To: design team
Subject: Kick-off, tracked robot chassis for technical colleges

A regional education authority is tendering for bare tracked robot chassis. Its colleges teach control and programming, and students add their own battery, electronics and sensors. We expect 1,000 a year. Price carries most of the score, so factory cost must stay under 75 euros, motors included.

Needs:
- Fit the colleges' storage trays: 260 mm long, 215 mm wide, 85 mm high.
- Weigh no more than 1.1 kg, and carry 2 kg on top.
- Run from 12 V, on driver boards the colleges already own: two motor channels, 3 A each.
- Reach 0.5 m/s on a level hard floor with full payload.
- Turn on the spot on short-pile carpet with full payload, for up to five seconds at a time.
- Cross door sills and cable covers 10 mm high, with at least 10 mm clear under the body.
- Work indoors, in dry rooms with ordinary dust.
- Accept, though not all at once: a standard servo (body 40 x 20 mm, screws on 49 x 9.5 mm), a micro servo (body 23 x 12 mm) and a single-board computer (M2.5 holes on 58 x 49 mm). Leave spare M3 and M4 fixing points for sensors.
- Let a college technician replace any worn or broken piece with ordinary hand tools. The tender asks for spares by the piece.

We are a light sheet-metal shop with a small machine shop. We have no welder. Dedicated tooling will be paid for only where we need more than 10,000 of a piece each year. Final assembly is two people at a bench.

## Design

**Pull, speed and the motor**

I size for the limit: 1.1 kg of chassis and 2 kg of payload, so 30.4 N on the floor. Two driver channels mean one motor per track, steered by speed difference.

The hard case is turning on carpet. I assume a grip coefficient of 0.8, 112.5 mm of ground contact and track centres 152 mm apart. Scrubbing then asks 0.8 x 30.4 x 112.5 / (4 x 152) = 4.5 N a track. Rolling resistance at a tenth of the weight adds 1.5 N. A sprocket with 12 teeth at 9.6 mm pitch moves the track 115.2 mm a turn, an effective radius of 18.3 mm, so the turn needs 6.0 N x 18.3 mm = 0.11 N m.

For 0.5 m/s the sprocket must turn at 260 rpm. I choose a 33 mm spur gear motor, 18.75:1, with 350 rpm free at 12 V, or 0.67 m/s. I take 0.078 N m rated and 0.29 N m briefly, from a similar motor. Straight running needs about 0.028 N m. If 0.29 N m is taken as stall, speed falls to about 316 rpm, or 0.61 m/s. A 200 rpm gearbox would turn more easily but could never pass 0.38 m/s. So turns run about 40% above rated torque, and the maker must first confirm that as a short duty.

**Layout inside the tray**

The motors lie end to end across the rear. Each is 40 mm long without its shaft, bush, rear boss and solder tabs, and 93 mm between the walls leaves 13 mm between the end caps' faces. The tabs reach the centre plane, so the two pairs sit a quarter turn apart.

The sprocket could stand on the floor as a fifth wheel, but its overhung gearbox shaft would then carry weight. I raise it to 49.6 mm, so on a flat floor its shaft carries no wheel load, just track pull. At peak torque that is 0.29 / 0.0183 = 16 N, acting 25 mm beyond the start of the shaft's flat: 0.40 N m, or about 77 MPa where the 4 mm shaft thins to 3.5 mm. That omits notch and fatigue, so I must get the gearbox's side-load limit. Preload would add to this, so the track runs slightly slack. The front idler is raised too, which gives the track a slope to meet a sill.

Four 30 mm road wheels at 37.5 mm pitch leave gaps of 7.5 mm, less than one link. Springs and swing arms would add pieces and cost for 10 mm sills on flat floors, so the axles are fixed.

**One blank for the body**

Side plates bolted to a deck would need brackets, screws and squaring at the bench. One laser-cut blank with two folds needs none of that, and the cost aim settles it. The material is 5052-H32, 2.5 mm thick, bent to an inside radius of 2.5 mm. Steel at 1.5 mm would add about 150 g and use most or all of the mass margin.

The payload is easy: 20 N mid-span on 88 mm, carried by only 10 mm width of sound metal, gives 42 MPa, against a yield of at least 160 MPa. The overhung wheels set the thickness. Topping a sill with the payload central, two wheels may carry everything, 15 N each, 27 mm out from the wall. As a strip 16.5 mm wide and 47 mm long, the wall lets the axle lean about 0.7 degrees. Sheet of 1.5 mm would lean 4.6 times as far. The long slots in the folds soften this further.

The second motor can't enter between the walls with its shaft pointing outward, so a 4.4 mm slot runs down from each bush hole and the shaft comes in from below.

**Ten wheels alike, on clamped axles**

Road wheels and idlers are identical: two 2.5 mm discs, three bought M3 standoffs, two flanged 4 x 8 x 3 bearings. That makes 20,000 discs a year, enough for a progressive die, with the bearing seat reamed afterwards. The 4,000 sprocket discs don't earn a tool, so they are laser-cut from the same gauge.

An M4 x 50 cap screw is the axle. It clamps shim, inner rings, a steel sleeve and an aluminium spacer against the wall, with a flanged lock nut inside. The sleeve is 16.5 mm long, which leaves the wheel 0.3 mm of float between its flanges, so the clamp force never loads the balls.

In reverse the idler feels both runs, up to 32 N, or 0.86 N m at the wall. Keeping the spacer's 12 mm foot seated across the idler slot needs about 570 N of clamp in mid-slot and 1,240 N at its front end. A torque of 1 N m gives 1,250 N before the nylon's drag is taken off, so the front end falls short. The torque must rise by more than that drag, and the setting has to be proved on samples.

**Keeping the track on, and mendable**

A one-piece rubber belt has fewer parts, but one tear scraps it and it needs a large mould. Links need a small mould that makes 106,000 a year, and a technician can change one. I choose acetal, which runs dry on stainless pins. The mould parts through the pin holes, with a core from each side.

Every wheel and sprocket has its discs 16 mm apart, so one pair of lugs guides the link everywhere, 0.4 mm clear at the foot. The lugs slope to 1.4 mm clear at the tip and centre a link before a tooth enters. The running pin hole is set in by half its 0.25 mm play, so a taut track still measures 9.6 mm a link.

**Wiring, assembly and repair**

We supply no wiring. Leads go from the tabs up through the wide opening above the motors. The motors face opposite ways and need opposite polarity. I'll recommend a slow 630 mA fuse in each motor lead.

Wheels are built first, with the last turn on the disc screws once the axle has lined up the bearings. Then come motors, sprockets, wheels and tracks. The idler is pushed forward in its 6 mm slot until the track is taut, drawn back 1 mm and clamped. Once the track is open, wheels and motors come off with hex keys and a spanner, the motors after the sprocket. A track pin is punched out where the track stands clear of the frame, as at the front of the idler; beside the walls there is only 7 mm.

**Against the brief**

- Size: met, about 232 x 193 x 73 mm over cleats and pin heads, in a tray of 260 x 215 x 85 mm.
- Mass: met on estimate, 0.9 kg; a tally by piece comes nearer 0.97 kg, of 1.1 kg allowed. To be weighed.
- Payload of 2 kg: met for deck strength, at about a quarter of yield; axle lean to be tested.
- Speed: 0.61 m/s calculated with full payload; to be tested.
- Carpet turn: 0.11 N m is under the brief peak but over the rated torque. Motor heating over five seconds is to be tested.
- Sills: 12 mm clear under the walls where 10 mm is asked, met. Climbing grip to be tested.
- Driver boards: two channels, met. Stall current is estimated at 2 A against 3 A; to be tested. A sudden reversal could near 4 A, so the control code must ramp it.
- Dry rooms: met for dry air. The gearbox is unsealed and the track hinges run dry, so wear in dust is to be tested.
- Mountings: met. The deck has both servo openings, 42 x 21 mm with holes on 49 x 9.5 mm for the standard servo and 23.5 x 13 mm for the micro servo, slots for the 58 x 49 mm board, and M3 and M4 holes.
- Hand-tool repair: to be tested. Wheels and motors are held by screws, but a track pin must be driven out first. Made pieces can be sold singly, the motor only whole.
- Tooling rule: met. Only wheel discs, links and pins have their own tools, each for over 10,000 a year.
- Shop: nothing is welded. Bench time for two people, with 106 track pins a chassis, is still to be worked out.
- Cost: not costed. Quotes and labour must be totalled against 75 euros before release. The single folded blank, identical wheels, fixed axles and shared sheet gauge serve it.

Two compromises remain. The slack top run will sag visibly, and the tracks stand as high as the deck, so anything wider than the deck needs spacers under it.

design.py (build123d, millimetres) builds the pieces and their assembly, and ends with product, the parts list, where each made piece names the folder of its shop programs. Its other words: bodies: what moves as one, the first standing still; joins: how the copies of a body hold; joints: a tree, each at 0 in the pose drawn; loops: pins that close a linkage; couples: gears, screws, belts and cables; rolls: how it runs on the floor; cables: drawn only; order: each copy with the way it comes from, and how far; show: about six seconds of the product at work; along: threaded on before the wire is fixed; carries: the load of its use; yearly: how many are made in a year; spec: the ratings, loads, sizes and flows of such a product; drives: what moves each axis; tools: tool points with their payload; tolerances: datums, sizes and fits that matter, by piece. Part 1 of 2:

FILE: design.py
"""Aluminium tracked robot chassis: a folded frame, two gear motors, twin-disc wheels and two link tracks."""

import cmath
import math

from build123d import *


# x runs across, y forward from the rear end of the folds, z up from the floor. The motors are at the rear.
SIDES = {"left": -1, "right": 1}

# Frame
SHEET = 2.5
FOLD_R = 2.5
FRAME_HALF = 49
DECK_TOP = 73
FOLD_END, NOSE_Y = 179, 196
DECK_HALF = FRAME_HALF - SHEET - FOLD_R
WALL_TOP = DECK_TOP - SHEET - FOLD_R
WALL_IN = FRAME_HALF - SHEET
M3_CLEAR, M4_CLEAR = 3.2, 4.2
FOLD_SLOTS = [(27.5, 57), (90.5, 149)]
SLOT_IN_DECK, SLOT_IN_WALL = 1.3, 0.6

# Deck: the right half of each outline and pattern
DECK_EDGE = [(0, -4), (14, -4), (16, -7), (41, -7), (41.5, -2), (43, 0), (DECK_HALF, 0), (DECK_HALF, FOLD_END), (42.5, NOSE_Y), (15.5, NOSE_Y), (14, 191), (0, 191)]
CABLE_OPENING = [(0, 9), (16, 9), (18, 5), (29.5, 5), (32, 7.5), (32, 19.5), (30.5, 21), (15, 21), (8.5, 15.5), (0, 15.5)]
CROSS_SLOT = [(0, 117), (12, 117), (13.5, 119), (13.5, 123.5), (11, 127.5), (0, 127.5)]
SIDE_WINDOW = [(23, 40), (27.5, 40), (33.5, 44.5), (33.5, 62), (23, 62)]
SMALL_WINDOW, SMALL_WINDOWS = (12.5, 8.5), [(22, 96), (22, 152)]
WINDOW_R = 1.2
SERVO_Y, SERVO_OPENING, SERVO_NOTCH, SERVO_HOLES = 50.5, (21, 42), (52.5, 3), (9.5, 49)  # standard hobby servo, 40 x 20
MICRO_Y, MICRO_OPENING, MICRO_NOTCH = 149.5, (13, 23.5), (33, 2.5)  # micro servo, 23 x 12
BOARD_Y, BOARD_PITCH = 75, 58  # Raspberry Pi holes, 58 x 49
SLOT_L = 11
CROSS_SLOTS = [(26, -2.8), (28.5, BOARD_Y), (28.5, BOARD_Y + BOARD_PITCH), (16, 167.5)]
LENGTH_SLOT, LENGTH_SLOT_L = (31.5, 111.5), 13
M3_HOLES = [(36.5, -3), (SERVO_HOLES[0] / 2, 0), (25, 27), (25, 35), (39, 80), (20.5, 87), (20.5, 111.5), (25, 125), (25, 141), (6.5, 178)]
M4_HOLES = [(0, 84), (12, 104.5)]
TAB_HOLES_AT, TAB_HOLE_PITCH = (30, 191.5), 8

# Track
PITCH = 9.6
LINKS = 53
TOP_SLACK = 0.05  # by which the top run is longer than its span
RELEASE = 10  # degrees before a wheel's top at which a link leaves it
HINGE_RANGE = (-55, 75)  # backward, and round a wheel
TRACK_X = 76
LINK_W = 40
KNUCKLE_R = 1.8
KNUCKLE_PLAY = 0.3
TOOTH_ROWS = 18.5
KNUCKLE_PITCH = TOOTH_ROWS / 4
DISC_GAP = TOOTH_ROWS - SHEET  # between the two discs of every wheel and sprocket, so that one pair of lugs guides on all
TOOTH_WINDOW = (3.2, 3.6)
WINDOW_MOUTH = (3.3, 3.7)
CLEAT_H, CLEAT_L, CLEAT_TOP_L = 4.2, 35, 30
CLEAT_Y, CLEAT_T, CLEAT_TOP_T = 4.4, 1.8, 1.2
RIBS_X, RIB_T, RIB_H = (2.8, 6.4, 12.1, 15.3), 0.9, 3
WING_CUT, WING_RIM = 2.5, 0.9
LUG_PLAY, LUG_LEAD = 0.4, 1.4  # from a lug's foot and from its tip to the disc beside it; the slope centres the link before a tooth enters
LUG_H, LUG_FOOT, LUG_TIP = 3.5, (2.6, 4), (1.2, 1.2)
PIN_D, PIN_SEAT, PIN_PLAY = 1.5, 1.6, 0.25
PIN_HOLES = [(-PITCH / 2, PIN_SEAT), ((PITCH - PIN_PLAY) / 2, PIN_D + PIN_PLAY)]  # the running hole is set in, so that a taut track has the sprocket's pitch
PIN_NECK, PIN_NECK_L = PIN_SEAT + 0.08, 3  # over the points of a diamond knurl 0.1 deep, which bite into the knuckle
SEAT_BAND, NECK_BAND = 0.035, 0.015  # plus or minus; gauged, so that every neck is tight in every link
PIN_GROOVE, PIN_GROOVE_AT = 1.45, (1.7, 2.5)  # the knuckle closes in here, so that the pin can't walk out
PIN_HEAD, PIN_HEAD_H = 2.6, 0.5

# Road wheels and idlers
WHEEL_D = 30
WHEEL_PCD = 16
WHEEL_SLOT_R, WHEEL_SLOT_W, WHEEL_SLOT_ARC = 10.8, 3, 64
WHEEL_HOLE_R, WHEEL_HOLE_D = 6.7, 2.5
STANDOFFS, STANDOFF_AF, STANDOFF_THREAD = 3, 4.7, 7
WHEEL_Y, WHEEL_PITCH, ROAD_WHEELS = 26, 37.5, 4
PIN_LINE = CLEAT_H
WHEEL_Z = PIN_LINE + KNUCKLE_R + WHEEL_D / 2
WRAP_R = math.hypot(WHEEL_Z - PIN_LINE, PITCH / 2)  # the pins' circle, where the track wraps an idler
IDLER = (186.5, 51.5)  # as set in its slot, 1 mm back from taut, with the slack that the links need to pass flat under the end wheels
IDLER_TRAVEL = 6  # slot that takes up the track's slack
ROAD_AXLES = [(WHEEL_Y + k * WHEEL_PITCH, WHEEL_Z) for k in range(ROAD_WHEELS)]
AXLES = ROAD_AXLES + [IDLER]
GROUND_MIDDLE = WHEEL_Y + (ROAD_WHEELS - 1) * WHEEL_PITCH / 2
WHEEL_CLOCK = [0, -15, -20, -10, 20]
AXLE_D, AXLE_L = 4, 50
SHIM_D, SHIM_T = 6, 0.5  # keeps the axle screw's head off the bearing's outer ring
BEARING_D, BEARING_W, FLANGE_D, FLANGE_T, INNER_RING_D = 8, 3, 9.2, 0.6, 5.4  # flanged bearing MF84ZZ
BEARING_SEAT = BEARING_D + 0.01  # H7: the bearing slides in by hand
END_FLOAT = 0.3  # of a wheel between its two flanges; it takes up the errors of discs, standoffs and sleeve, so the axle's squeeze never reaches the balls
BEARING_FACE = (DISC_GAP + END_FLOAT) / 2 + SHEET + FLANGE_T
SLEEVE_L = 2 * (BEARING_FACE - BEARING_W)
SLEEVE_D, SLEEVE_BORE = 6, 4.2
SPACER_D, SPACER_NOSE, SPACER_FOOT_D, SPACER_FOOT_L = 8, 1, 12, 3
SPACER_L = TRACK_X - BEARING_FACE - FRAME_HALF
NUT_H, NUT_THREAD_L, NUT_FLANGE_D, NUT_FLANGE_T = 5.7, 4, 10, 1  # the flange bridges the idler's slot
EDGE = 0.3

# Gear motor 33GB-520
MOTOR_AT, MOTOR_TILT = (4.5, 51), -15
MOTOR_D = 33
GEARBOX_L, CAN_L, CAP_L = 16.5, 20.5, 3
CAP_BOSS_D, CAP_BOSS_H = 8, 1.5
CAP_KEY, CAP_NOTCH, CAP_RECESS = (4, 2), (2, 1), (3, 0.9)
STAKES = 4
CAN_MOUTH_L, CAN_STEP = 4.5, 0.15
CAN_CLOCK = {-1: 70, 1: -20}
TAB_R, TAB_W, TAB_T, TAB_L, TAB_EYE = 13, 4, 0.4, 6.5, (3.2, 1.5)
SHAFT_OFFSET = 5.5
SHAFT_D, SHAFT_FLAT, SHAFT_L = 4, 3.5, 15
BUSH_D, BUSH_H, MOTOR_SCREWS = 8, 3, 26
FLAT_FROM, CLIP_D, CLIP_T = 4.5, 6, 0.6
TAIL_D, MOTOR_BOSS_D = 3, 6.5
FRONT_PLATE, REAR_PLATE, CASE_T, CAN_T = 4, 1.5, 0.6, 0.9
PILLAR_D, PILLAR_R, PILLARS = 3, 14, (55, -55)
MODULE, PINION, GEAR, OUTPUT_GEAR, GEAR_SHIFT = 0.4, 12, 30, 36, 0.3
GEAR_PIN, GEAR_W, GEAR_STEP, SECOND_PIN_ANGLE = 1.5, 2.2, 2.8, 150
ROTOR_SHAFT, ROTOR_HUB, ROTOR_D, STACK_AT, STACK_L = 2, 4, 22, -25.5, 8
POLES, POLE_W, POLE_SHOE, POLE_GAP, YOKE_D = 3, 3, 1.5, 2.5, 6
COIL_T, COIL_L, COIL_LEAD = 2.5, 5, 1
COMMUTATOR_D, COMMUTATOR_L, COMMUTATOR_GAP, BRUSH_W = 5, 3.5, 0.4, 2
BRUSH_PRESS = 0.2  # by which the commutator bends a brush's leaf
AIR_GAP, MAGNET_L, MAGNET_ARC, FRONT_BUSH_L = 0.4, 12, 130, 2
RUNNING, END_PLAY = 0.04, 0.2
RATIO = (GEAR / PINION) ** 2 * OUTPUT_GEAR / PINION

# Sprockets
TEETH = 12
PITCH_R = PITCH / 2 / math.sin(math.pi / TEETH)
ROOT_R = PITCH_R * math.cos(math.pi / TEETH) - KNUCKLE_R - 0.05
TIP_R, TOOTH_FOOT, TOOTH_TIP = 19.2, 3.1, 2
TRAVEL = TEETH * PITCH / 360  # of the track, for a degree of its sprocket
LEAD_PIN_Y = 87.4  # where a pin lies on the ground while a tooth points straight back
SPROCKET_PCD = 19
SPROCKET_CLOCK = {-1: 15, 1: 28}
SPROCKET_SLOT_R, SPROCKET_SLOT_W, SPROCKET_SLOT_ARC = 11.5, 3, 60
HUB_X, HUB_D = 51, 12
SPINDLE_D, SPINDLE_FLAT, SPINDLE_PLAY = 8, 7, 0.2
HUB_L = TRACK_X + DISC_GAP / 2 - HUB_X
COLLAR_L = HUB_L - TOOTH_ROWS - SPINDLE_PLAY
HUB_BORE_L, HUB_BORE_DRILL, HUB_DRILL_L = 12, 3.8, 12.8
HUB_TAP, HUB_TAP_L, HUB_TAP_DRILL = 4, 15.5, 3.3
SET_SCREW_D, SET_SCREW_L, SET_SCREWS = 3, 4, (3.5, 7.5)

# Side walls
WALL_TAIL = [(0, WALL_TOP), (-9, 58), (-11, 51), (-11, 39), (-7, 36), (10, 32)]
SHAFT_SLOT = 4.4  # lets the second motor's shaft in from below
WALL_NOSE = [(FOLD_END, WALL_TOP), (NOSE_Y, 57), (NOSE_Y, 46)]
LEG_HALF, LEG_FOOT, ARCH_HALF, ARCH_TOP = 9, 4, 3, 34
WALL_WINDOW, WALL_WINDOW_Z = (21, 14), 47


def swing(radius, degrees):
    return cmath.rect(radius, math.radians(degrees))


def angle(step):
    return math.degrees(cmath.phase(step))


def xy(point):
    return point.real, point.imag


def meet(a, ra, b, rb):
    """The point ra from a and rb from b, to the right of the line from a to b."""
    d = abs(b - a)
    return a + swing(ra, angle(b - a) - math.degrees(math.acos((ra * ra + d * d - rb * rb) / (2 * ra * d))))


SPROCKET = xy(complex(*MOTOR_AT) + swing(SHAFT_OFFSET, 180 - MOTOR_TILT))
MOTOR_HOLES = [xy(complex(*MOTOR_AT) + swing(MOTOR_SCREWS / 2, a - MOTOR_TILT)) for a in (90, 270)]
SECOND_PIN = SHAFT_OFFSET + swing(MODULE * (PINION + OUTPUT_GEAR) / 2, SECOND_PIN_ANGLE)
FIRST_PIN = meet(SECOND_PIN, MODULE * (PINION + GEAR) / 2, 0, MODULE * (PINION + GEAR) / 2)
GEAR_FLOOR = REAR_PLATE - GEARBOX_L
GEAR_LEVELS = [GEAR_FLOOR + END_PLAY + k * GEAR_STEP for k in range(4)]
CAN_END = -GEARBOX_L - CAN_L


def both(points):
    """A pattern's right half together with its mirror image."""
    return points + [(-x, y) for x, y in points if x]


def whole(half):
    """An outline from its right half, which starts and ends on the centre line."""
    return half[1:-1] + [(-x, y) for x, y in half[-2:0:-1]]


def deck_sketch():
    with BuildSketch() as deck:
        Polygon(*whole(DECK_EDGE), align=None)
        fillet([v for v in deck.vertices() if abs(v.X) < DECK_HALF - 0.1], WINDOW_R)
        with BuildSketch(mode=Mode.SUBTRACT) as openings:
            Polygon(*whole(CABLE_OPENING), align=None)
            Polygon(*whole(CROSS_SLOT), align=None)
            Polygon(*SIDE_WINDOW, align=None)
            Polygon(*[(-x, y) for x, y in SIDE_WINDOW[::-1]], align=None)
            with Locations(*both(SMALL_WINDOWS)):
                Rectangle(*SMALL_WINDOW)
            for y, opening in ((SERVO_Y, SERVO_OPENING), (MICRO_Y, MICRO_OPENING)):
                with Locations((0, y)):
                    Rectangle(*opening)
            fillet(openings.vertices(), WINDOW_R)
            with Locations((0, SERVO_Y)):
                SlotOverall(*SERVO_NOTCH, rotation=90)
                with GridLocations(*SERVO_HOLES, 2, 2):
                    Circle(M3_CLEAR / 2)
            with Locations((0, MICRO_Y)):
                SlotOverall(*MICRO_NOTCH, rotation=90)
            with Locations(*both(CROSS_SLOTS)):
                SlotOverall(SLOT_L, M3_CLEAR)
            with Locations(*both([LENGTH_SLOT])):
                SlotOverall(LENGTH_SLOT_L, M3_CLEAR, rotation=90)
            with Locations(*both(M3_HOLES)):
                Circle(M3_CLEAR / 2)
            with Locations(*both(M4_HOLES)):
                Circle(M4_CLEAR / 2)
            with Locations(*both([TAB_HOLES_AT])), GridLocations(TAB_HOLE_PITCH, 0, 3, 1):
                Circle(M4_CLEAR / 2)
            for start, end in FOLD_SLOTS:
                with Locations(*both([(DECK_HALF, (start + end) / 2)])):
                    RectangleRounded(2 * SLOT_IN_DECK, end - start, WINDOW_R)
    return deck.sketch


def wall_sketch():
    """A side wall in y and z: a leg down to each road wheel, with arches between."""
    lower = []
    for y, z in ROAD_AXLES:
        middle = y + WHEEL_PITCH / 2
        lower += [(y - LEG_HALF, z - LEG_FOOT), (y - LEG_FOOT, z - LEG_HALF), (y + LEG_FOOT, z - LEG_HALF), (y + LEG_HALF, z - LEG_FOOT)]
        lower += [(middle - ARCH_HALF, ARCH_TOP), (middle + ARCH_HALF, ARCH_TOP)]
    with BuildSketch() as wall:
        Polygon(*WALL_TAIL, *lower[:-2], *WALL_NOSE[::-1], align=None)
        fillet([v for v in wall.vertices() if v.Y < WALL_TOP - 0.1], SHEET)
        for start, end in FOLD_SLOTS:
            with Locations(((start + end) / 2, WALL_TOP)):
                RectangleRounded(end - start, 2 * SLOT_IN_WALL, SLOT_IN_WALL - 0.1, mode=Mode.SUBTRACT)
        with Locations(*[(y + WHEEL_PITCH / 2, WALL_WINDOW_Z) for y, _ in ROAD_AXLES[:-1]]):
            RectangleRounded(*WALL_WINDOW, 2 * SHEET, mode=Mode.SUBTRACT)
        with Locations(*ROAD_AXLES):
            Circle(M4_CLEAR / 2, mode=Mode.SUBTRACT)
        with Locations(IDLER):
            SlotCenterToCenter(IDLER_TRAVEL, M4_CLEAR, mode=Mode.SUBTRACT)
        with Locations(SPROCKET):
            Circle(BUSH_D / 2 + 0.1, mode=Mode.SUBTRACT)
            Rectangle(SHAFT_SLOT, MOTOR_D, align=(Align.CENTER, Align.MAX), mode=Mode.SUBTRACT)
        with Locations(*MOTOR_HOLES):
            Circle(M3_CLEAR / 2, mode=Mode.SUBTRACT)
    return wall.sketch


def fold_spans():
    ends = [0, *(y for slot in FOLD_SLOTS for y in slot), FOLD_END]
    return list(zip(ends[::2], ends[1::2]))


def make_frame():
    deck, wall = deck_sketch(), wall_sketch()
    with BuildPart() as frame:
        extrude(Plane.YZ.offset(WALL_IN) * wall, SHEET, dir=(1, 0, 0))
        for start, end in fold_spans():
            with BuildSketch(Plane.XZ.offset(-end)):
                with Locations((DECK_HALF, WALL_TOP)):
                    Circle(FOLD_R + SHEET)
                    Circle(FOLD_R, mode=Mode.SUBTRACT)
                    Rectangle(FOLD_R + SHEET, FOLD_R + SHEET, align=Align.MIN, mode=Mode.INTERSECT)
            extrude(amount=end - start)
        mirror(about=Plane.YZ)
        extrude(Plane.XY.offset(DECK_TOP - SHEET) * deck, SHEET, dir=(0, 0, 1))
    return frame.part


def piercing_sketch(pcd, slot_r, slot_w, slot_arc):
    """Holes for the standoffs, and an arc window between each two."""
    with BuildSketch() as piercing:
        with PolarLocations(pcd / 2, STANDOFFS):
            Circle(M3_CLEAR / 2)
        for k in range(STANDOFFS):
            with BuildLine(mode=Mode.PRIVATE) as middle:
                CenterArc((0, 0), slot_r, (k + 0.5) * 360 / STANDOFFS - slot_arc / 2, slot_arc)
            SlotArc(middle.wire(), slot_w)
    return piercing.sketch


def make_wheel_disc():
    piercing = piercing_sketch(WHEEL_PCD, WHEEL_SLOT_R, WHEEL_SLOT_W, WHEEL_SLOT_ARC)
    with BuildPart() as disc:
        with BuildSketch():
            Circle(WHEEL_D / 2)
        extrude(amount=SHEET)
        with Locations((0, 0, SHEET)):
            CounterSinkHole(BEARING_SEAT / 2, BEARING_D / 2 + EDGE, counter_sink_angle=90)  # sliding seat of bearing MF84ZZ
        extrude(piercing, SHEET, dir=(0, 0, 1), mode=Mode.SUBTRACT)
        with PolarLocations(WHEEL_HOLE_R, STANDOFFS, 180 / STANDOFFS):
            Hole(WHEEL_HOLE_D / 2)
    return disc.part


def toothed_sketch():
    foot = math.sqrt(ROOT_R**2 - (TOOTH_FOOT / 2) ** 2)
    with BuildSketch() as toothed:
        with PolarLocations(0, TEETH):
            Polygon((foot, -TOOTH_FOOT / 2), (TIP_R, -TOOTH_TIP / 2), (TIP_R, TOOTH_TIP / 2), (foot, TOOTH_FOOT / 2), align=None)
        fillet([v for v in toothed.vertices() if math.hypot(v.X, v.Y) > TIP_R], 0.5)
        Circle(ROOT_R)
    return toothed.sketch


def make_inner_sprocket_disc():
    toothed, piercing = toothed_sketch(), piercing_sketch(SPROCKET_PCD, SPROCKET_SLOT_R, SPROCKET_SLOT_W, SPROCKET_SLOT_ARC)
    with BuildPart() as disc:
        extrude(toothed, SHEET, dir=(0, 0, 1))
        extrude(piercing, SHEET, dir=(0, 0, 1), mode=Mode.SUBTRACT)
        with BuildSketch():  # D bore, keyed on the hub's flat
            Circle((SPINDLE_D + SPINDLE_PLAY) / 2)
            split(bisect_by=Plane.YZ.offset(SPINDLE_FLAT - SPINDLE_D / 2 + SPINDLE_PLAY / 2), keep=Keep.BOTTOM)
        extrude(amount=SHEET, mode=Mode.SUBTRACT)
    return disc.part


def make_outer_sprocket_disc():
    toothed, piercing = toothed_sketch(), piercing_sketch(SPROCKET_PCD, SPROCKET_SLOT_R, SPROCKET_SLOT_W, SPROCKET_SLOT_ARC)
    with BuildPart() as disc:
        extrude(toothed, SHEET, dir=(0, 0, 1))
        extrude(piercing, SHEET, dir=(0, 0, 1), mode=Mode.SUBTRACT)
        Hole(M4_CLEAR / 2)
    return disc.part


def make_hub():
    with BuildPart() as hub:
        with BuildSketch(Plane.XZ) as section:
            outside = [(HUB_D / 2, 0), (HUB_D / 2, COLLAR_L), (SPINDLE_D / 2, COLLAR_L), (SPINDLE_D / 2, HUB_L)]
            thread = [(HUB_TAP / 2, HUB_L), (HUB_TAP / 2, HUB_L - HUB_TAP_L), (HUB_TAP_DRILL / 2, HUB_L - HUB_TAP_L), (HUB_TAP_DRILL / 2, HUB_DRILL_L + 0.1)]
            bore = [(HUB_BORE_DRILL / 2, HUB_DRILL_L), (HUB_BORE_DRILL / 2, HUB_BORE_L), (SHAFT_D / 2, HUB_BORE_L), (SHAFT_D / 2, 0)]  # H7, for the motor's 4 mm D shaft
            Polygon(*outside, *thread, *bore, align=None)
            chamfer([v for v in section.vertices() if v.X > HUB_D / 2 - 0.1 or not 0.1 < v.Y < HUB_L - 0.1], EDGE)
        revolve(axis=Axis.Z)
        with Locations((SPINDLE_FLAT - SPINDLE_D / 2, 0, COLLAR_L)):
            Box(SPINDLE_D, SPINDLE_D, HUB_L, align=(Align.MIN, Align.CENTER, Align.MIN), mode=Mode.SUBTRACT)
        with BuildSketch(Plane.YZ):
            with Locations(*[(0, z) for z in SET_SCREWS]):
                Circle(SET_SCREW_D / 2)
        extrude(amount=HUB_D, mode=Mode.SUBTRACT)
    return hub.part


def make_axle_spacer():
    """Its wide foot stands on the wall, across the idler's slot; its nose bears on the bearing's inner ring only."""
    with BuildPart() as spacer:
        with BuildSketch(Plane.XZ) as section:
            foot = [(SLEEVE_BORE / 2, 0), (SPACER_FOOT_D / 2, 0), (SPACER_FOOT_D / 2, SPACER_FOOT_L), (SPACER_D / 2, SPACER_FOOT_L)]
            Polygon(*foot, (SPACER_D / 2, SPACER_L - SPACER_NOSE), (SLEEVE_D / 2, SPACER_L), (SLEEVE_BORE / 2, SPACER_L), align=None)
            chamfer([v for v in section.vertices() if v.Y < 0.1 or v.X > SPACER_FOOT_D / 2 - 0.1], EDGE)
        revolve(axis=Axis.Z)
    return spacer.part


def make_bearing_sleeve():
    """Carries the axle screw's squeeze from one inner ring to the other."""
    with BuildPart() as sleeve:
        Cylinder(SLEEVE_D / 2, SLEEVE_L, align=(Align.CENTER, Align.CENTER, Align.MIN))
        chamfer(sleeve.edges().filter_by(GeomType.CIRCLE), EDGE)
        Hole(SLEEVE_BORE / 2)
    return sleeve.part


def knuckles(count):
    return [(k - (count - 1) / 2) * 2 * KNUCKLE_PITCH for k in range(count)]


def make_track_link():
    """Pins at y = -PITCH / 2 (five knuckles) and +PITCH / 2 (four, under the cleat); the tread looks to +z."""
    clear, gap = KNUCKLE_R + KNUCKLE_PLAY, KNUCKLE_PITCH + KNUCKLE_PLAY
    corner = PITCH / 2 - clear
    with BuildPart() as link:
        with BuildSketch(Plane.YZ):
            with GridLocations(PITCH, 0, 2, 1):
                Circle(KNUCKLE_R)
            Rectangle(PITCH, KNUCKLE_R, align=(Align.CENTER, Align.MAX))
        extrude(amount=LINK_W / 2, both=True)
        # Cleat, with sloping ends
        for z, length, thick in ((0, CLEAT_L, CLEAT_T), (CLEAT_H, CLEAT_TOP_L, CLEAT_TOP_T)):
            with BuildSketch(Plane.XY.offset(z)):
                with Locations((0, CLEAT_Y)):
                    Rectangle(length, thick)
        loft()
        # Ribs that brace the cleat
        with BuildSketch(Plane.YZ, mode=Mode.PRIVATE) as rib:
            Polygon((-PITCH / 2 + clear, 0), (CLEAT_Y, 0), (CLEAT_Y, RIB_H), (CLEAT_Y - CLEAT_T / 2, RIB_H), (-PITCH / 2 + clear, RIB_T), align=None)
        for x, _ in both([(x, 0) for x in RIBS_X]):
            extrude(Pos(x, 0, 0) * rib.sketch, RIB_T / 2, both=True)
        # Raised rims along the wings
        with BuildSketch():
            for s in (-1, 1):
                edge = [(LINK_W / 2, -PITCH / 2), (LINK_W / 2, corner - WING_CUT), (LINK_W / 2 - WING_CUT / 2, corner)]
                Polygon(*[(s * x, y) for x, y in edge + [(x - RIB_T, y) for x, y in edge[::-1]]][::s], align=None)
        extrude(amount=WING_RIM, dir=(0, 0, 1))
        # Room for the neighbours' knuckles
        with Locations(*[(x, -PITCH / 2, 0) for x in knuckles(4)], *[(x, PITCH / 2, 0) for x in knuckles(5)]):
            Box(gap, 2 * clear, 2 * clear, mode=Mode.SUBTRACT)
        with BuildSketch():
            for s in (-1, 1):
                Polygon((s * LINK_W / 2, corner), (s * (LINK_W / 2 - WING_CUT / 2), corner), (s * LINK_W / 2, corner - WING_CUT), align=None)
        extrude(amount=KNUCKLE_R, dir=(0, 0, -1), mode=Mode.SUBTRACT)
        # Windows for the sprocket's teeth
        for s in (-1, 1):
            for z, size in ((-KNUCKLE_R, WINDOW_MOUTH), (0, TOOTH_WINDOW)):
                with BuildSketch(Plane.XY.offset(z)):
                    with Locations((s * TOOTH_ROWS / 2, 0)):
                        Rectangle(*size)
            loft(mode=Mode.SUBTRACT)
        # Guide lugs, which run between the discs of wheels and sprocket
        for s in (-1, 1):
            for z, size, play in ((-KNUCKLE_R, LUG_FOOT, LUG_PLAY), (-KNUCKLE_R - LUG_H, LUG_TIP, LUG_LEAD)):
                with BuildSketch(Plane.XY.offset(z)):
                    with Locations((s * ((DISC_GAP - size[0]) / 2 - play), 0)):
                        Rectangle(*size)
            loft()
        with BuildSketch(Plane.YZ):
            for y, d in PIN_HOLES:
                with Locations((y, 0)):
                    Circle(d / 2)
        extrude(amount=LINK_W, both=True, mode=Mode.SUBTRACT)
    return link.part


def pin_profile():
    """Radius and height, from the tip to the head, whose underside is at z = 0."""
    cone = PIN_NECK_L + 0.5
    return [(0, -LINK_W), (PIN_D / 2 - 0.2, -LINK_W), (PIN_D / 2, -LINK_W + 0.4), (PIN_D / 2, -cone), (PIN_NECK / 2, -PIN_NECK_L), (PIN_NECK / 2, 0),
            (PIN_HEAD / 2, 0), (PIN_HEAD / 2, PIN_HEAD_H - 0.2), (PIN_HEAD / 2 - 0.2, PIN_HEAD_H), (0, PIN_HEAD_H)]


def make_track_pin():
    """The knurled and grooved neck holds in the outer knuckle of its own link, whose other four locate the shank; the next link turns on it."""
    with BuildPart() as pin:
        with BuildSketch(Plane.XZ):
            Polygon(*pin_profile(), align=None)
            with Locations((PIN_GROOVE / 2, -PIN_GROOVE_AT[1])):
                Rectangle(PIN_D, PIN_GROOVE_AT[1] - PIN_GROOVE_AT[0], align=Align.MIN, mode=Mode.SUBTRACT)
        revolve(axis=Axis.Z)
    return pin.part


# Bought gear motor. Its origin is the middle of the mounting face; the output shaft lies toward +x.
def rod(d, start, end, at=0j):
    with BuildPart(mode=Mode.PRIVATE) as part:
        with Locations((*xy(at), (start + end) / 2)):
            Cylinder(d / 2, abs(end - start))
    return part.part


def gear_sketch(teeth, shift):
    """Involute teeth of 20 degrees, the first on +x."""
    pressure, pitch = math.radians(20), MODULE * teeth / 2
    base, root, tip = pitch * math.cos(pressure), pitch + MODULE * (shift - 1.25), pitch + MODULE * (shift + 1)

    def half(r):
        roll = math.acos(base / max(r, base))
        return math.degrees((math.pi / 2 + 2 * shift * math.tan(pressure) - 0.12) / teeth + math.tan(pressure) - pressure - math.tan(roll) + roll)

    radii = [root, (2 * root + tip) / 3, (root + 2 * tip) / 3, tip]
    flank = [(r, -half(r)) for r in radii] + [(r, half(r)) for r in radii[::-1]]
    with BuildSketch() as gear:
        Polygon(*[xy(swing(r, a + k * 360 / teeth)) for k in range(teeth) for r, a in flank], align=None)
    return gear.sketch


def make_gearbox_case():
    """Sleeve, two plates, pillars, two stepped gear pins, the output bush and the seat of the output shaft's tail."""
    with BuildPart() as case:
        add(rod(MOTOR_D, -GEARBOX_L, 0))
        chamfer(case.edges().filter_by(GeomType.CIRCLE), EDGE)
        add(rod(MOTOR_D - 2 * CASE_T, GEAR_FLOOR, -FRONT_PLATE), mode=Mode.SUBTRACT)
        add(rod(BUSH_D, 0, BUSH_H, SHAFT_OFFSET))
        for pin, top in zip((FIRST_PIN, SECOND_PIN), GEAR_LEVELS[2:]):
            add([rod(GEAR_PIN, GEAR_FLOOR, -FRONT_PLATE, pin), rod(2 * GEAR_PIN, top + END_PLAY, -FRONT_PLATE, pin)])
        add(rod(2 * GEAR_PIN, GEAR_FLOOR, GEAR_LEVELS[1] - END_PLAY, SECOND_PIN))
        add([rod(PILLAR_D, GEAR_FLOOR, -FRONT_PLATE, swing(PILLAR_R, a)) for a in PILLARS])
        add([rod(SHAFT_D + RUNNING, -FRONT_PLATE, BUSH_H, SHAFT_OFFSET), rod(TAIL_D + RUNNING, -GEARBOX_L, GEAR_FLOOR, SHAFT_OFFSET)], mode=Mode.SUBTRACT)
        add(rod(MOTOR_BOSS_D, -GEARBOX_L, GEAR_FLOOR), mode=Mode.SUBTRACT)
        add([rod(3, -FRONT_PLATE, 0, s * 0.5j * MOTOR_SCREWS) for s in (-1, 1)], mode=Mode.SUBTRACT)  # M3
    return case.part


def make_output_shaft():
    """With its gear, thrust collar and retaining clip. It runs in the bush and, by its tail, in the rear plate."""
    teeth, start = gear_sketch(OUTPUT_GEAR, -GEAR_SHIFT), GEAR_LEVELS[2] + 2 * END_PLAY
    with BuildPart() as shaft:
        add([rod(SHAFT_D, GEAR_LEVELS[0], SHAFT_L), rod(TAIL_D, END_PLAY - GEARBOX_L, GEAR_LEVELS[0])])
        chamfer(shaft.edges().sort_by(Axis.Z)[-1], EDGE)
        with Locations((SHAFT_FLAT - SHAFT_D / 2, 0, FLAT_FROM)):
            Box(SHAFT_D, SHAFT_D, SHAFT_L, align=(Align.MIN, Align.CENTER, Align.MIN), mode=Mode.SUBTRACT)
        extrude(Plane.XY.offset(start) * teeth, GEAR_W, dir=(0, 0, 1))
        add([rod(CLIP_D, start, -FRONT_PLATE - END_PLAY / 2), rod(CLIP_D, BUSH_H + END_PLAY / 2, BUSH_H + END_PLAY / 2 + CLIP_T)])
    return shaft.part


def make_compound_gear():
    wheel, pinion = gear_sketch(GEAR, -GEAR_SHIFT), gear_sketch(PINION, GEAR_SHIFT)
    with BuildPart() as gear:
        extrude(wheel, GEAR_W, dir=(0, 0, 1))
        extrude(Plane.XY.offset(GEAR_W) * pinion, 2 * GEAR_STEP - GEAR_W, dir=(0, 0, 1))
        Hole((GEAR_PIN + RUNNING) / 2)
    return gear.part


def cap_keys():
    """Two keys and four staking notches, round the can's rim."""
    with BuildPart(mode=Mode.PRIVATE) as keys:
        for (wide, deep), count, first in ((CAP_KEY, 2, 90), (CAP_NOTCH, STAKES, 180 / STAKES)):
            with Locations((0, 0, CAN_END)), PolarLocations(MOTOR_D / 2, count, first):
                Box(4 * CAN_T, wide, deep, align=(Align.CENTER, Align.CENTER, Align.MIN))
        add(rod(MOTOR_D - 2 * CAN_STEP, CAN_END, 0), mode=Mode.INTERSECT)
    return keys.part


def make_motor_can():
    with BuildPart() as can:
        add([rod(MOTOR_D, CAN_END + CAN_MOUTH_L, -GEARBOX_L), rod(MOTOR_D - 2 * CAN_STEP, CAN_END, CAN_END + CAN_MOUTH_L)])
        fillet(can.edges().sort_by(Axis.Z)[-1], CAN_T / 2)
        add(rod(MOTOR_D - 2 * CAN_T, CAN_END, -GEARBOX_L - CAN_T), mode=Mode.SUBTRACT)
        add(rod(MOTOR_BOSS_D, -GEARBOX_L - FRONT_BUSH_L, GEAR_FLOOR))  # sleeve bearing
        add(cap_keys(), mode=Mode.SUBTRACT)
        Hole((ROTOR_SHAFT + RUNNING) / 2)
    return can.part


def make_end_cap():
    with BuildPart() as cap:
        add(rod(MOTOR_D - 2 * CAN_STEP, CAN_END - CAP_L, CAN_END))
        add(rod(CAP_BOSS_D, CAN_END - CAP_L - CAP_BOSS_H, CAN_END))
        fillet([e for e in cap.edges().filter_by(GeomType.CIRCLE) if e.center().Z < CAN_END - 1], 0.5)
        add(cap_keys())
        with Locations((0, 0, CAN_END)), PolarLocations(MOTOR_D / 2, STAKES, 180 / STAKES):  # ways for the staking punch
            Box(2 * CAP_RECESS[1], CAP_RECESS[0], CAP_L, align=(Align.CENTER, Align.CENTER, Align.MAX), mode=Mode.SUBTRACT)
        add(rod(ROTOR_SHAFT + RUNNING, CAN_END - CAP_L, CAN_END), mode=Mode.SUBTRACT)
        with Locations((0, 0, CAN_END)), PolarLocations(TAB_R, 2):
            Box(TAB_T, TAB_W, 4 * CAP_L, mode=Mode.SUBTRACT)
    return cap.part


def make_brush():
    """The solder tab passes through the end cap, and its leaf presses on the commutator."""
    tip, leaf, r = CAN_END - CAP_L - TAB_L, CAN_END + (COMMUTATOR_L - BRUSH_W) / 2, COMMUTATOR_D / 2 - BRUSH_PRESS
    with BuildPart() as brush:
        with BuildSketch(Plane.YZ.offset(TAB_R)) as tab:
            with Locations((0, tip)):
                Rectangle(TAB_W, leaf + BRUSH_W - tip, align=(Align.CENTER, Align.MIN))
            fillet(tab.vertices().group_by(Axis.Y)[0], TAB_EYE[1])
            with Locations((0, tip + (TAB_W - TAB_EYE[1] + TAB_EYE[0]) / 2)):
                SlotOverall(*TAB_EYE, rotation=90, mode=Mode.SUBTRACT)
        extrude(amount=TAB_T / 2, both=True)
        with BuildSketch(Plane.XY.offset(leaf)):
            Polygon((TAB_R, TAB_W / 2 - TAB_T), (TAB_R, TAB_W / 2), (r, r + TAB_T), (-r / 2, r + TAB_T), (-r / 2, r), (r, r), align=None)
        extrude(amount=BRUSH_W)
    return brush.part


def make_magnet():
    with BuildPart() as magnet:
        with BuildSketch(Plane.XZ):
            with Locations((ROTOR_D / 2 + AIR_GAP, STACK_AT)):
                Rectangle((MOTOR_D - ROTOR_D) / 2 - CAN_T - AIR_GAP, MAGNET_L, align=(Align.MIN, Align.CENTER))
        revolve(axis=Axis.Z, revolution_arc=MAGNET_ARC)
    return magnet.part


def make_rotor():
    """Shaft, lamination stack and pinion."""
    pinion = gear_sketch(PINION, GEAR_SHIFT)
    with BuildPart() as rotor:
        with BuildSketch(Plane.XY.offset(STACK_AT)):
            Circle(ROTOR_D / 2)
            Circle(ROTOR_D / 2 - POLE_SHOE, mode=Mode.SUBTRACT)
            with PolarLocations(ROTOR_D / 2, POLES, 180 / POLES):
                Rectangle(4 * POLE_SHOE, POLE_GAP, mode=Mode.SUBTRACT)
            with PolarLocations(0, POLES):
                Rectangle((ROTOR_D - POLE_SHOE) / 2, POLE_W, align=(Align.MIN, Align.CENTER))
            Circle(YOKE_D / 2)
        extrude(amount=STACK_L / 2, both=True)
        add([rod(ROTOR_SHAFT, CAN_END - CAP_L + END_PLAY, GEAR_LEVELS[0]), rod(ROTOR_HUB, STACK_AT, -GEARBOX_L - FRONT_BUSH_L - END_PLAY / 2)])
        extrude(Plane.XY.offset(GEAR_LEVELS[0]) * pinion, GEAR_W, dir=(0, 0, 1))
    return rotor.part


def make_commutator_core():
    """Insulates the commutator's segments and the coils' leads from the shaft."""
    with BuildPart() as core:
        add(rod(ROTOR_HUB, CAN_END + END_PLAY / 2, STACK_AT - STACK_L / 2))
        add(rod(ROTOR_SHAFT, CAN_END, STACK_AT), mode=Mode.SUBTRACT)
    return core.part


def make_winding():
    """Three commutator segments, and on each pole a coil of enamelled wire whose two ends go to the segments on either side."""
    inner, riser, stack = YOKE_D / 2 + END_PLAY, CAN_END + COMMUTATOR_L, STACK_AT - STACK_L / 2
    outward = (Align.MIN, Align.CENTER, Align.MIN)
    with BuildPart() as winding:
        add(rod(COMMUTATOR_D, CAN_END + END_PLAY, riser + TAB_T))
        for k in range(POLES):
            pole = Plane.XY.rotated((0, 0, k * 360 / POLES))
            with BuildSketch(Plane(pole.x_dir * inner, x_dir=pole.y_dir, z_dir=pole.x_dir)):
                with Locations((0, STACK_AT)):
                    RectangleRounded(POLE_W + 2 * COIL_T, STACK_L + 2 * COIL_T, COIL_T)
                    Rectangle(POLE_W, STACK_L, mode=Mode.SUBTRACT)
            extrude(amount=COIL_L)
        with Locations((0, 0, riser)), PolarLocations(0, POLES):
            Box(inner + COIL_LEAD, 2 * COIL_LEAD + COMMUTATOR_GAP, stack - COIL_T / 2 - riser, align=outward)
        with Locations((0, 0, CAN_END)), PolarLocations(0, POLES):  # the gaps between the segments, and between each coil's ends
            Box(ROTOR_D / 2, COMMUTATOR_GAP, STACK_AT - CAN_END, align=outward, mode=Mode.SUBTRACT)
        add(rod(ROTOR_HUB, CAN_END, STACK_AT), mode=Mode.SUBTRACT)
    return winding.part


# Standard parts
def make_cap_screw(d, length):
    """ISO 4762."""
    head, key = {3: (5.5, 2.5), 4: (7, 3)}[d]
    with BuildPart() as screw:
        add(rod(head, 0, d))
        add(rod(d, -length, 0))
        ends = screw.edges().filter_by(GeomType.CIRCLE).sort_by(Axis.Z)
        chamfer([ends[0], ends[-1]], 0.1 * d)
        with BuildSketch(Plane.XY.offset(d)):
            RegularPolygon(key / 2, 6, major_radius=False)
        extrude(amount=-0.55 * d, mode=Mode.SUBTRACT)
    return screw.part


def make_set_screw():
    """ISO 4026 M3x4."""
    with BuildPart() as screw:
        add(rod(SET_SCREW_D, -SET_SCREW_L, 0))
        chamfer(screw.edges().sort_by(Axis.Z)[0], 0.35)
        with BuildSketch():
            RegularPolygon(0.75, 6, major_radius=False)
        extrude(amount=-1.5, mode=Mode.SUBTRACT)
    return screw.part


def make_lock_nut():
    """M4 with a nylon insert and a plain flange."""
    with BuildPart() as nut:
        with BuildSketch():
            RegularPolygon(3.5, 6, major_radius=False)
        extrude(amount=NUT_THREAD_L)
        add([rod(NUT_FLANGE_D, 0, NUT_FLANGE_T), rod(6.6, NUT_THREAD_L, NUT_H)])
        chamfer(nut.edges().sort_by(Axis.Z)[-1], 0.5)
        Hole(AXLE_D / 2)
    return nut.part


def make_standoff(length):
    with BuildPart() as standoff:
        with BuildSketch():
            RegularPolygon(STANDOFF_AF / 2, 6, major_radius=False, rotation=30)
        extrude(amount=length)
        add([rod(3, 0, STANDOFF_THREAD), rod(3, length - STANDOFF_THREAD, length)], mode=Mode.SUBTRACT)
    return standoff.part


def make_shim():
    with BuildPart() as shim:
        add(rod(SHIM_D, 0, SHIM_T))
        Hole(AXLE_D / 2 + RUNNING)
    return shim.part


def make_inner_ring():
    with BuildPart() as ring:
        add(rod(INNER_RING_D, -BEARING_W, 0))
        Hole(AXLE_D / 2)
    return ring.part


def make_outer_ring():
    """With its flange and its two recessed shields."""
    with BuildPart() as ring:
        add(rod(BEARING_D, -BEARING_W, 0))
        add(rod(FLANGE_D, -FLANGE_T, 0))
        Hole(INNER_RING_D / 2 + RUNNING)
        add([rod(BEARING_D - 0.7, -0.25, 0), rod(BEARING_D - 0.7, -BEARING_W, 0.25 - BEARING_W)], mode=Mode.SUBTRACT)
    return ring.part


# The tracks' course, with points written as y + z j
def tangent(pin, centre, r):
    """The heading on which a link from this pin just passes under a circle."""
    return angle(centre - pin) % 360 - math.degrees(math.asin(min(r / abs(centre - pin), 1)))


def climb(pin, way, wheel, centre, r, loose):
    """Pins from one on the ground, forward or rearward, up and round a pin circle. Links stay flat until they are past the end wheel, and then hang loose degrees off it."""
    pin, wheel, centre = (complex(way * y, z) for y, z in (pin, wheel, centre))
    pins = [pin]
    while angle(pin - centre) < 90 - RELEASE:
        if abs(centre - pin) < math.hypot(r, PITCH):
            pin = meet(pin, PITCH, centre, r)
        else:
            pin += swing(PITCH, min(max(tangent(pin, wheel, WHEEL_Z - PIN_LINE) - loose, 0), tangent(pin, centre, r)))
        pins.append(pin)
    return [complex(way * p.real, p.imag) for p in pins]


def slackened(run, spare):
    """A rising run, hung just so loose that it leaves no track to spare."""
    low, high = 0, 45
    for _ in range(24):
        middle = (low + high) / 2
        low, high = (middle, high) if spare(run(middle)) > 0 else (low, middle)
    return run(low)


def track_pins(side, turned=0):
    """All pins of one track, with its sprocket turned so far forward. They count from the middle of the top run, which hangs in a shallow arc."""
    clock, tooth = SPROCKET_CLOCK[side] + turned, 360 / TEETH
    lead = (LEAD_PIN_Y - clock * TRAVEL, PIN_LINE)
    rear = slackened(lambda loose: climb(lead, -1, ROAD_AXLES[0], SPROCKET, PITCH_R, loose),
                     lambda run: (180 - angle(run[-1] - complex(*SPROCKET)) - clock) % tooth - tooth / 2)
    front = slackened(lambda loose: climb(lead, 1, ROAD_AXLES[-1], IDLER, WRAP_R, loose),
                      lambda run: (LINKS + 2 - len(rear) - len(run)) * PITCH - abs(run[-1] - rear[-1]) - TOP_SLACK)
    pins = rear[::-1] + front[1:]
    count, span = LINKS + 1 - len(pins), pins[0] - pins[-1]
    bend = math.sqrt(24 * (1 - abs(span) / (count * PITCH)) / (count * count - 1))
    for k in range(count - 1):
        pins.append(pins[-1] + cmath.rect(PITCH, cmath.phase(span) + bend * ((count - 1) / 2 - k)))
    return [pins[(len(rear) - 1 - LINKS // 2 + k) % LINKS] for k in range(LINKS)]


def link_chords(side, turned=0):
    """Each link's two pins. Pin heads lie outboard, so the two tracks run opposite ways round."""
    pins = track_pins(side, turned)[::-side]
    return list(zip(pins, pins[1:] + pins[:1]))


def link_places(side):
    return [Plane((side * TRACK_X, *xy((a + b) / 2)), x_dir=(side, 0, 0), z_dir=(0, *xy((b - a) * 1j * side))).location for a, b in link_chords(side)]


def on_axis(side, x, centre, clock=0):
    """A place on a cross axis: z looks outboard, x rearward and clock degrees up."""
    return Plane((side * x, *centre), x_dir=(0, *xy(swing(1, 180 - clock))), z_dir=(side, 0, 0)).location


def meshed(driver_at, driver_turn, driver_teeth, at, teeth):
    """How far a gear is turned to lie in mesh with its neighbour."""
    line = angle(at - driver_at)
    return line + 180 + 180 / teeth + (line - driver_turn) * driver_teeth / teeth


def gear_turns(side):
    """Output shaft, second and first compound gear and rotor, in the gearbox's own frame."""
    output = side * (MOTOR_TILT - SPROCKET_CLOCK[side])
    second = meshed(SHAFT_OFFSET, output, OUTPUT_GEAR, SECOND_PIN, PINION)
    first = meshed(SECOND_PIN, second, GEAR, FIRST_PIN, PINION)
    return output, second, first, meshed(FIRST_PIN, first, GEAR, 0, PINION)


def ring(pcd):
    return [Rot(0, 0, k * 360 / STANDOFFS) * Pos(pcd / 2, 0, 0) for k in range(STANDOFFS)]

FACES = [Location(), Rot(180, 0, 0)]
BEARINGS = [face * Pos(0, 0, BEARING_FACE) for face in FACES]
WHEELS = [on_axis(s, TRACK_X, axle, clock) for s in SIDES.values() for axle, clock in zip(AXLES, WHEEL_CLOCK)]
SPROCKETS = [on_axis(s, TRACK_X, SPROCKET, SPROCKET_CLOCK[s]) for s in SIDES.values()]
HUBS = [place * Pos(0, 0, HUB_X - TRACK_X) for place in SPROCKETS]
MOTORS = {s: on_axis(s, WALL_IN, MOTOR_AT, MOTOR_TILT) for s in SIDES.values()}
CANS = [MOTORS[s] * Rot(0, 0, -s * CAN_CLOCK[s]) for s in SIDES.values()]
OUTPUTS = [MOTORS[s] * Pos(SHAFT_OFFSET, 0, 0) * Rot(0, 0, gear_turns(s)[0]) for s in SIDES.values()]
SECOND_GEARS = [MOTORS[s] * Pos(*xy(SECOND_PIN), GEAR_LEVELS[1]) * Rot(0, 0, gear_turns(s)[1]) for s in SIDES.values()]
FIRST_GEARS = [MOTORS[s] * Pos(*xy(FIRST_PIN), GEAR_LEVELS[0]) * Rot(0, 0, gear_turns(s)[2]) for s in SIDES.values()]
ROTORS = [MOTORS[s] * Rot(0, 0, gear_turns(s)[3]) for s in SIDES.values()]
LINK_PLACES = [place for s in SIDES.values() for place in link_places(s)]

if __name__ == "__main__":
    wheel_disc, spacer, sleeve, hub = make_wheel_disc(), make_axle_spacer(), make_bearing_sleeve(), make_hub()
    inner_disc, outer_disc = make_inner_sprocket_disc(), make_outer_sprocket_disc()
    link, pin = make_track_link(), make_track_pin()
    case, output, compound, can, cap = make_gearbox_case(), make_output_shaft(), make_compound_gear(), make_motor_can(), make_end_cap()
    brush, magnet, rotor, core, winding = make_brush(), make_magnet(), make_rotor(), make_commutator_core(), make_winding()
    standoff = make_standoff(DISC_GAP)
    disc_screw, motor_screw, hub_screw, axle = make_cap_screw(3, 8), make_cap_screw(3, 6), make_cap_screw(4, 16), make_cap_screw(AXLE_D, AXLE_L)
    set_screw, nut, shim, inner_ring, outer_ring = make_set_screw(), make_lock_nut(), make_shim(), make_inner_ring(), make_outer_ring()
    assembly = Compound(children=[
        Location() * make_frame(),  # Frame-1
        *[place * case for place in MOTORS.values()],  # Gearbox case
        *[place * output for place in OUTPUTS],  # Output shaft
        *[place * compound for place in FIRST_GEARS],  # First gear
        *[place * compound for place in SECOND_GEARS],  # Second gear
        *[place * can for place in CANS],  # Motor can
        *[place * cap for place in CANS],  # End cap
        *[place * Rot(0, 0, a) * brush for place in CANS for a in (0, 180)],  # Brush terminal
        *[place * Rot(0, 0, a - MAGNET_ARC / 2) * magnet for place in CANS for a in (90, 270)],  # Magnet
        *[place * rotor for place in ROTORS],  # Rotor
        *[place * core for place in ROTORS],  # Commutator core
        *[place * winding for place in ROTORS],  # Winding
        *[place * Pos(0, s * MOTOR_SCREWS / 2, SHEET) * motor_screw for place in MOTORS.values() for s in (-1, 1)],  # Motor screw
        *[place * hub for place in HUBS],  # Hub
        *[place * Pos(SHAFT_FLAT - SHAFT_D / 2 + SET_SCREW_L, 0, z) * Rot(0, 90, 0) * set_screw for place in HUBS for z in SET_SCREWS],  # Set screw
        *[place * Pos(0, 0, -DISC_GAP / 2 - SHEET) * inner_disc for place in SPROCKETS],  # Inner sprocket disc
        *[place * Pos(0, 0, DISC_GAP / 2) * outer_disc for place in SPROCKETS],  # Outer sprocket disc
        *[place * at * Pos(0, 0, -DISC_GAP / 2) * standoff for place in SPROCKETS for at in ring(SPROCKET_PCD)],  # Sprocket standoff
        *[place * at * face * Pos(0, 0, DISC_GAP / 2 + SHEET) * disc_screw for place in SPROCKETS for face in FACES for at in ring(SPROCKET_PCD)],  # Sprocket screw
        *[place * Pos(0, 0, DISC_GAP / 2 + SHEET) * hub_screw for place in SPROCKETS],  # Hub screw
        *[place * face * Pos(0, 0, DISC_GAP / 2) * wheel_disc for place in WHEELS for face in FACES],  # Wheel disc
        *[place * seat * outer_ring for place in WHEELS for seat in BEARINGS],  # Bearing outer ring
        *[place * seat * inner_ring for place in WHEELS for seat in BEARINGS],  # Bearing inner ring
        *[place * at * Pos(0, 0, -DISC_GAP / 2) * standoff for place in WHEELS for at in ring(WHEEL_PCD)],  # Wheel standoff
        *[place * at * face * Pos(0, 0, DISC_GAP / 2 + SHEET) * disc_screw for place in WHEELS for face in FACES for at in ring(WHEEL_PCD)],  # Wheel screw
        *[place * Pos(0, 0, -SLEEVE_L / 2) * sleeve for place in WHEELS],  # Bearing sleeve
        *[place * Pos(0, 0, FRAME_HALF - TRACK_X) * spacer for place in WHEELS],  # Axle spacer
        *[place * Pos(0, 0, BEARING_FACE) * shim for place in WHEELS],  # Axle shim
        *[place * Pos(0, 0, BEARING_FACE + SHIM_T) * axle for place in WHEELS],  # Axle screw
        *[place * Pos(0, 0, WALL_IN - TRACK_X) * Rot(180, 0, 0) * nut for place in WHEELS],  # Axle nut
        *[place * link for place in LINK_PLACES],  # Track link
        *[place * Pos(LINK_W / 2, -PITCH / 2, 0) * Rot(0, 90, 0) * pin for place in LINK_PLACES],  # Track pin
    ])


def copies(piece, each, which):
    """The copies of a piece in one of the like groups that have so many each."""
    return [f"{piece}-{which * each + k + 1}" for k in range(each)]


def female(d, pitch, start, end):
    return {"male": False, "d": d, "pitch": pitch, "from": list(start), "to": list(end)}


def standoff_entry(length):
    return {"bought": f"hexagon standoff M3x{length}, female both ends", "material": "brass", "finish": "brass", "grams": round(0.125 * length, 1),
            "threads": [female(3, 0.5, (0, 0, 0), (0, 0, STANDOFF_THREAD)), female(3, 0.5, (0, 0, length), (0, 0, length - STANDOFF_THREAD))]}


MOTOR_RPM, RATED_NM, PEAK_NM = 350, 0.078, 0.29  # free speed at 12 V; the torques are a like motor's, since the maker gives none
GEAR_MOTOR = f"DC gear motor 33GB-520, 12 V 6 W, spur gearbox {RATIO}:1, {MOTOR_RPM} rpm"
BEARING = "flanged ball bearing MF84ZZ 4x8x3"
MOTOR_PARTS = {"Gearbox case": 1, "Output shaft": 1, "First gear": 1, "Second gear": 1, "Motor can": 1, "End cap": 1, "Brush terminal": 2, "Magnet": 2, "Rotor": 1, "Commutator core": 1, "Winding": 1}
WHEEL_PARTS = {"Wheel disc": 2, "Bearing outer ring": 2, "Wheel standoff": STANDOFFS, "Wheel screw": 2 * STANDOFFS}
SPROCKET_PARTS = {"Output shaft": 1, "Hub": 1, "Set screw": 2, "Inner sprocket disc": 1, "Outer sprocket disc": 1, "Sprocket standoff": STANDOFFS, "Sprocket screw": 2 * STANDOFFS, "Hub screw": 1}
WHEEL_NAMES = [f"{side} {name}" for side in SIDES for name in [*(f"road wheel {k + 1}" for k in range(ROAD_WHEELS)), "idler"]]
PER_SIDE = ROAD_WHEELS + 1
SHOW_STEP, CLOSING_SWING = 8, 45

bodies, order = {"frame": ["Frame-1"]}, [{"put": ["Frame-1"]}]
joints, loops, couples, joins, drives = [], [], [], [], []


def group(parts, which):
    return [name for piece, each in parts.items() for name in copies(piece, each, which)]


def hinge(name, place, members):
    """A body that turns endlessly on the frame; forward travel is positive."""
    bodies[name] = members
    joints.append({"name": name, "type": "hinge", "on": "frame", "moves": name, "at": list(place.position), "axis": [-1, 0, 0]})


def nearest_link(side, point):
    chords = link_chords(side)
    return min(range(LINKS), key=lambda j: abs(sum(chords[j]) / 2 - point))


def chain(side):
    """A track's links, as pairs of link and the link it hangs on: from the one on the ground that leads, half the way round in each direction."""
    lead = nearest_link(side, complex(GROUND_MIDDLE, PIN_LINE))
    return lead, [((lead + way * k) % LINKS, (lead + way * (k - 1)) % LINKS) for way in (1, -1) for k in range(1, LINKS // 2 + 1)]


def fold(chords, link, on):
    """The angle between two links, counted like the wheels' turning."""
    (a, b), (c, d) = chords[link], chords[on]
    return -angle((b - a) / (d - c))


def track_pose(name, turned):
    """One side's sprocket, turned so far forward, the folds of its links on their way round, and the idler that they carry along."""
    side = SIDES[name]
    drawn, now = link_chords(side), link_chords(side, turned)
    pose = {f"{name} sprocket": turned, f"{name} idler": math.degrees(turned * TRAVEL / (WHEEL_D / 2))}
    pose.update({f"{name} link {link + 1}": fold(now, link, on) - fold(drawn, link, on) for link, on in chain(side)[1]})
    return {joint: round(value, 3) for joint, value in pose.items()}


def driving(*stops):
    """Both sprockets run to each of these angles in turn, and the tracks carry the chassis along."""
    frames = []
    for start, end in zip((0, *stops), stops):
        step = int(math.copysign(SHOW_STEP, end - start))
        for turned in range(start + step, end + step, step):
            move = {joint: value for side in SIDES for joint, value in track_pose(side, turned).items()}
            frames.append({"move": {**move, "roll": round(turned * TRAVEL, 3)}, "seconds": 1 / 12, "steady": True})
    return frames


def put(names, way, travel):
    return {"put": names, "from": list(way), "travel": travel}


for k, (side, s) in enumerate(SIDES.items()):
    n, out, back = k + 1, (s, 0, 0), (-s, 0, 0)
    first, second, screws = f"First gear-{n}", f"Second gear-{n}", copies("Sprocket screw", 2 * STANDOFFS, k)
    hinge(f"{side} sprocket", OUTPUTS[k], group(SPROCKET_PARTS, k))
    hinge(f"{side} second gear", SECOND_GEARS[k] * Pos(0, 0, GEAR_STEP), [second])
    hinge(f"{side} first gear", FIRST_GEARS[k] * Pos(0, 0, GEAR_STEP), [first])
    hinge(f"{side} rotor", ROTORS[k] * Pos(0, 0, STACK_AT), [f"Rotor-{n}", f"Commutator core-{n}", f"Winding-{n}"])
    couples += [{"follows": f"{side} second gear", "drive": f"{side} sprocket", "ratio": -OUTPUT_GEAR / PINION, "between": [second, f"Output shaft-{n}"]},
                {"follows": f"{side} first gear", "drive": f"{side} second gear", "ratio": -GEAR / PINION, "between": [first, second]},
                {"follows": f"{side} rotor", "drive": f"{side} first gear", "ratio": -GEAR / PINION, "between": [f"Rotor-{n}", first]}]
    drives.append({"joint": f"{side} sprocket", "by": [f"Motor can-{n}", f"Rotor-{n}"], "rated": RATED_NM, "peak": PEAK_NM, "speed": MOTOR_RPM * 6, "brake": False})
    order += [{"put": group(MOTOR_PARTS, k), "path": [[-s * (BUSH_H + 1), 0, 0], [0, 0, -45]]},
              put(copies("Motor screw", 2, k), out, 15),
              {"group": f"{side} sprocket", "steps": [
                  {"put": [f"Inner sprocket disc-{n}"]}, put(copies("Sprocket standoff", STANDOFFS, k), out, 10), put(screws[STANDOFFS:], back, 15),
                  put([f"Outer sprocket disc-{n}"], out, 10), put(screws[:STANDOFFS], out, 15), put([f"Hub-{n}"], back, 30), put([f"Hub screw-{n}"], out, 25)]},
              put([f"@{side} sprocket"], out, 25),
              put(copies("Set screw", 2, k), (0, *xy(swing(1, 180 - SPROCKET_CLOCK[s]))), 25)]

for k, (name, place) in enumerate(zip(WHEEL_NAMES, WHEELS)):
    s, n = list(SIDES.values())[k // PER_SIDE], k + 1
    out, back = (s, 0, 0), (-s, 0, 0)
    discs, outers, inners = (copies(piece, 2, k) for piece in ("Wheel disc", "Bearing outer ring", "Bearing inner ring"))
    screws = copies("Wheel screw", 2 * STANDOFFS, k)
    hinge(name, place, group(WHEEL_PARTS, k))
    # The bearings slide into the wheel by hand, and the disc screws get their last turn once the axle screw has lined them up.
    order += [{"group": name, "steps": [
                  {"put": [discs[1]]}, put(copies("Wheel standoff", STANDOFFS, k), out, 10), put(screws[STANDOFFS:], back, 15), put([discs[0]], out, 10),
                  put(screws[:STANDOFFS], out, 15), put([outers[1], inners[1]], back, 10), put([f"Bearing sleeve-{n}"], out, 25), put([outers[0], inners[0]], out, 10),
                  put([f"Axle shim-{n}"], out, 10), put([f"Axle screw-{n}"], out, AXLE_L + 5), put([f"Axle spacer-{n}"], back, 30)]},
              put([f"@{name}"], out, 25), put([f"Axle nut-{n}"], back, 12)]

for k, (side, s) in enumerate(SIDES.items()):
    links, pins = copies("Track link", LINKS, k), copies("Track pin", LINKS, k)
    joins += [[pin, link, "press"] for pin, link in zip(pins, links)]
    planes, chords, (lead, hinges) = [Plane(place) for place in link_places(s)], link_chords(s), chain(s)
    body = [f"{side} link {j + 1}" for j in range(LINKS)]
    bodies.update({name: [link, pin] for name, link, pin in zip(body, links, pins)})
    # The sprocket's teeth drive the track by its windows, and the track turns the free wheels by rolling on them.
    for n, (y, _) in enumerate(ROAD_AXLES, k * PER_SIDE):
        couples.append({"follows": WHEEL_NAMES[n], "drive": f"{side} track", "friction": True, "between": [copies("Wheel disc", 2, n)[0], links[nearest_link(s, complex(y, PIN_LINE))]]})
    meshing = links[nearest_link(s, complex(*SPROCKET) - PITCH_R)]
    couples.append({"follows": f"{side} track", "drive": f"{side} sprocket", "ratio": TRAVEL, "between": [meshing, f"Outer sprocket disc-{k + 1}"]})
    joints.append({"name": f"{side} track", "type": "slide", "on": "frame", "moves": body[lead], "at": list(planes[lead].origin), "axis": [0, -1, 0],
                   "range": [round(planes[lead].origin.Y - y) for y in (ROAD_AXLES[-1][0] - PITCH / 2, WHEEL_Y + PITCH / 2)]})
    for link, on in hinges:
        ahead = (link - on) % LINKS == 1
        inward = s if ahead else -s
        joints.append({"name": body[link], "type": "hinge", "on": body[on], "moves": body[link], "at": [s * TRACK_X, *xy(chords[link][not ahead])], "axis": [-1, 0, 0],
                       "range": sorted(round(inward * limit - fold(chords, link, on), 1) for limit in HINGE_RANGE), "limp": True})
    far = (lead - LINKS // 2) % LINKS
    loops.append({"between": [body[far - 1], body[far]], "at": [s * TRACK_X, *xy(chords[far][0])], "axis": [-1, 0, 0]})
    # The track is pinned together on the bench, wrapped round with the idler slack, and closed by its last pin.
    order.append(put([links[-1]], planes[-1].z_dir, 12))
    for j in range(LINKS - 2, 0, -1):
        order += [put([links[j]], planes[j].z_dir, 12), put([pins[j + 1]], (s, 0, 0), LINK_W + 5)]
    closing = planes[0]
    order += [{"put": [links[0]], "turn": {"at": list(closing.from_local_coords((0, -PITCH / 2, 0))), "axis": list(closing.x_dir), "angle": CLOSING_SWING},
               "path": [list(closing.y_dir * 2.2 + closing.z_dir * 0.4), list(closing.y_dir * 3 + closing.z_dir * 15)]}, put(pins[:2], (s, 0, 0), LINK_W + 5)]

product = {
    "name": "Aluminium tracked robot chassis",
    "yearly": 1000,
    "pieces": {
        "Frame": {"folder": "frame", "material": "aluminium 5052-H32", "finish": "aluminium"},
        "Wheel disc": {"folder": "wheel_disc", "material": "aluminium 5052-H32", "finish": "aluminium"},
        "Inner sprocket disc": {"folder": "inner_sprocket_disc", "material": "aluminium 5052-H32", "finish": "aluminium"},
        "Outer sprocket disc": {"folder": "outer_sprocket_disc", "material": "aluminium 5052-H32", "finish": "aluminium"},
        "Hub": {"folder": "hub", "material": "aluminium 6061-T6", "finish": "aluminium",
                "threads": [female(4, 0.7, (0, 0, HUB_L), (0, 0, HUB_L - HUB_TAP_L)), *(female(3, 0.5, (HUB_D / 2, 0, z), (SHAFT_D / 2, 0, z)) for z in SET_SCREWS)]},
        "Axle spacer": {"folder": "axle_spacer", "material": "aluminium 6061-T6", "finish": "aluminium"},
        "Bearing sleeve": {"folder": "bearing_sleeve", "material": "mild steel S235", "finish": "blackened steel"},
        "Track link": {"folder": "track_link", "material": "acetal (POM)", "finish": "#2b241c plastic"},
        "Track pin": {"folder": "track_pin", "material": "stainless steel 304", "finish": "stainless steel"},
        "Gearbox case": {"bought": GEAR_MOTOR, "material": "steel", "finish": "zinc steel", "grams": 28,
                         "threads": [female(3, 0.5, (0, s * MOTOR_SCREWS / 2, 0), (0, s * MOTOR_SCREWS / 2, -FRONT_PLATE)) for s in (-1, 1)]},
        "Output shaft": {"bought": GEAR_MOTOR, "material": "stainless steel", "finish": "steel", "grams": 5},
        "First gear": {"bought": GEAR_MOTOR, "material": "steel", "finish": "steel", "grams": 2.5},
        "Second gear": {"bought": GEAR_MOTOR, "material": "steel", "finish": "steel", "grams": 2.5},
        "Motor can": {"bought": GEAR_MOTOR, "material": "steel", "finish": "zinc steel", "grams": 20},
        "End cap": {"bought": GEAR_MOTOR, "material": "PA6-GF30", "finish": "black plastic", "grams": 3.5},
        "Brush terminal": {"bought": GEAR_MOTOR, "material": "brass", "finish": "brass", "grams": 0.25},
        "Magnet": {"bought": GEAR_MOTOR, "material": "ferrite", "finish": "dark grey plastic", "grams": 7.5},
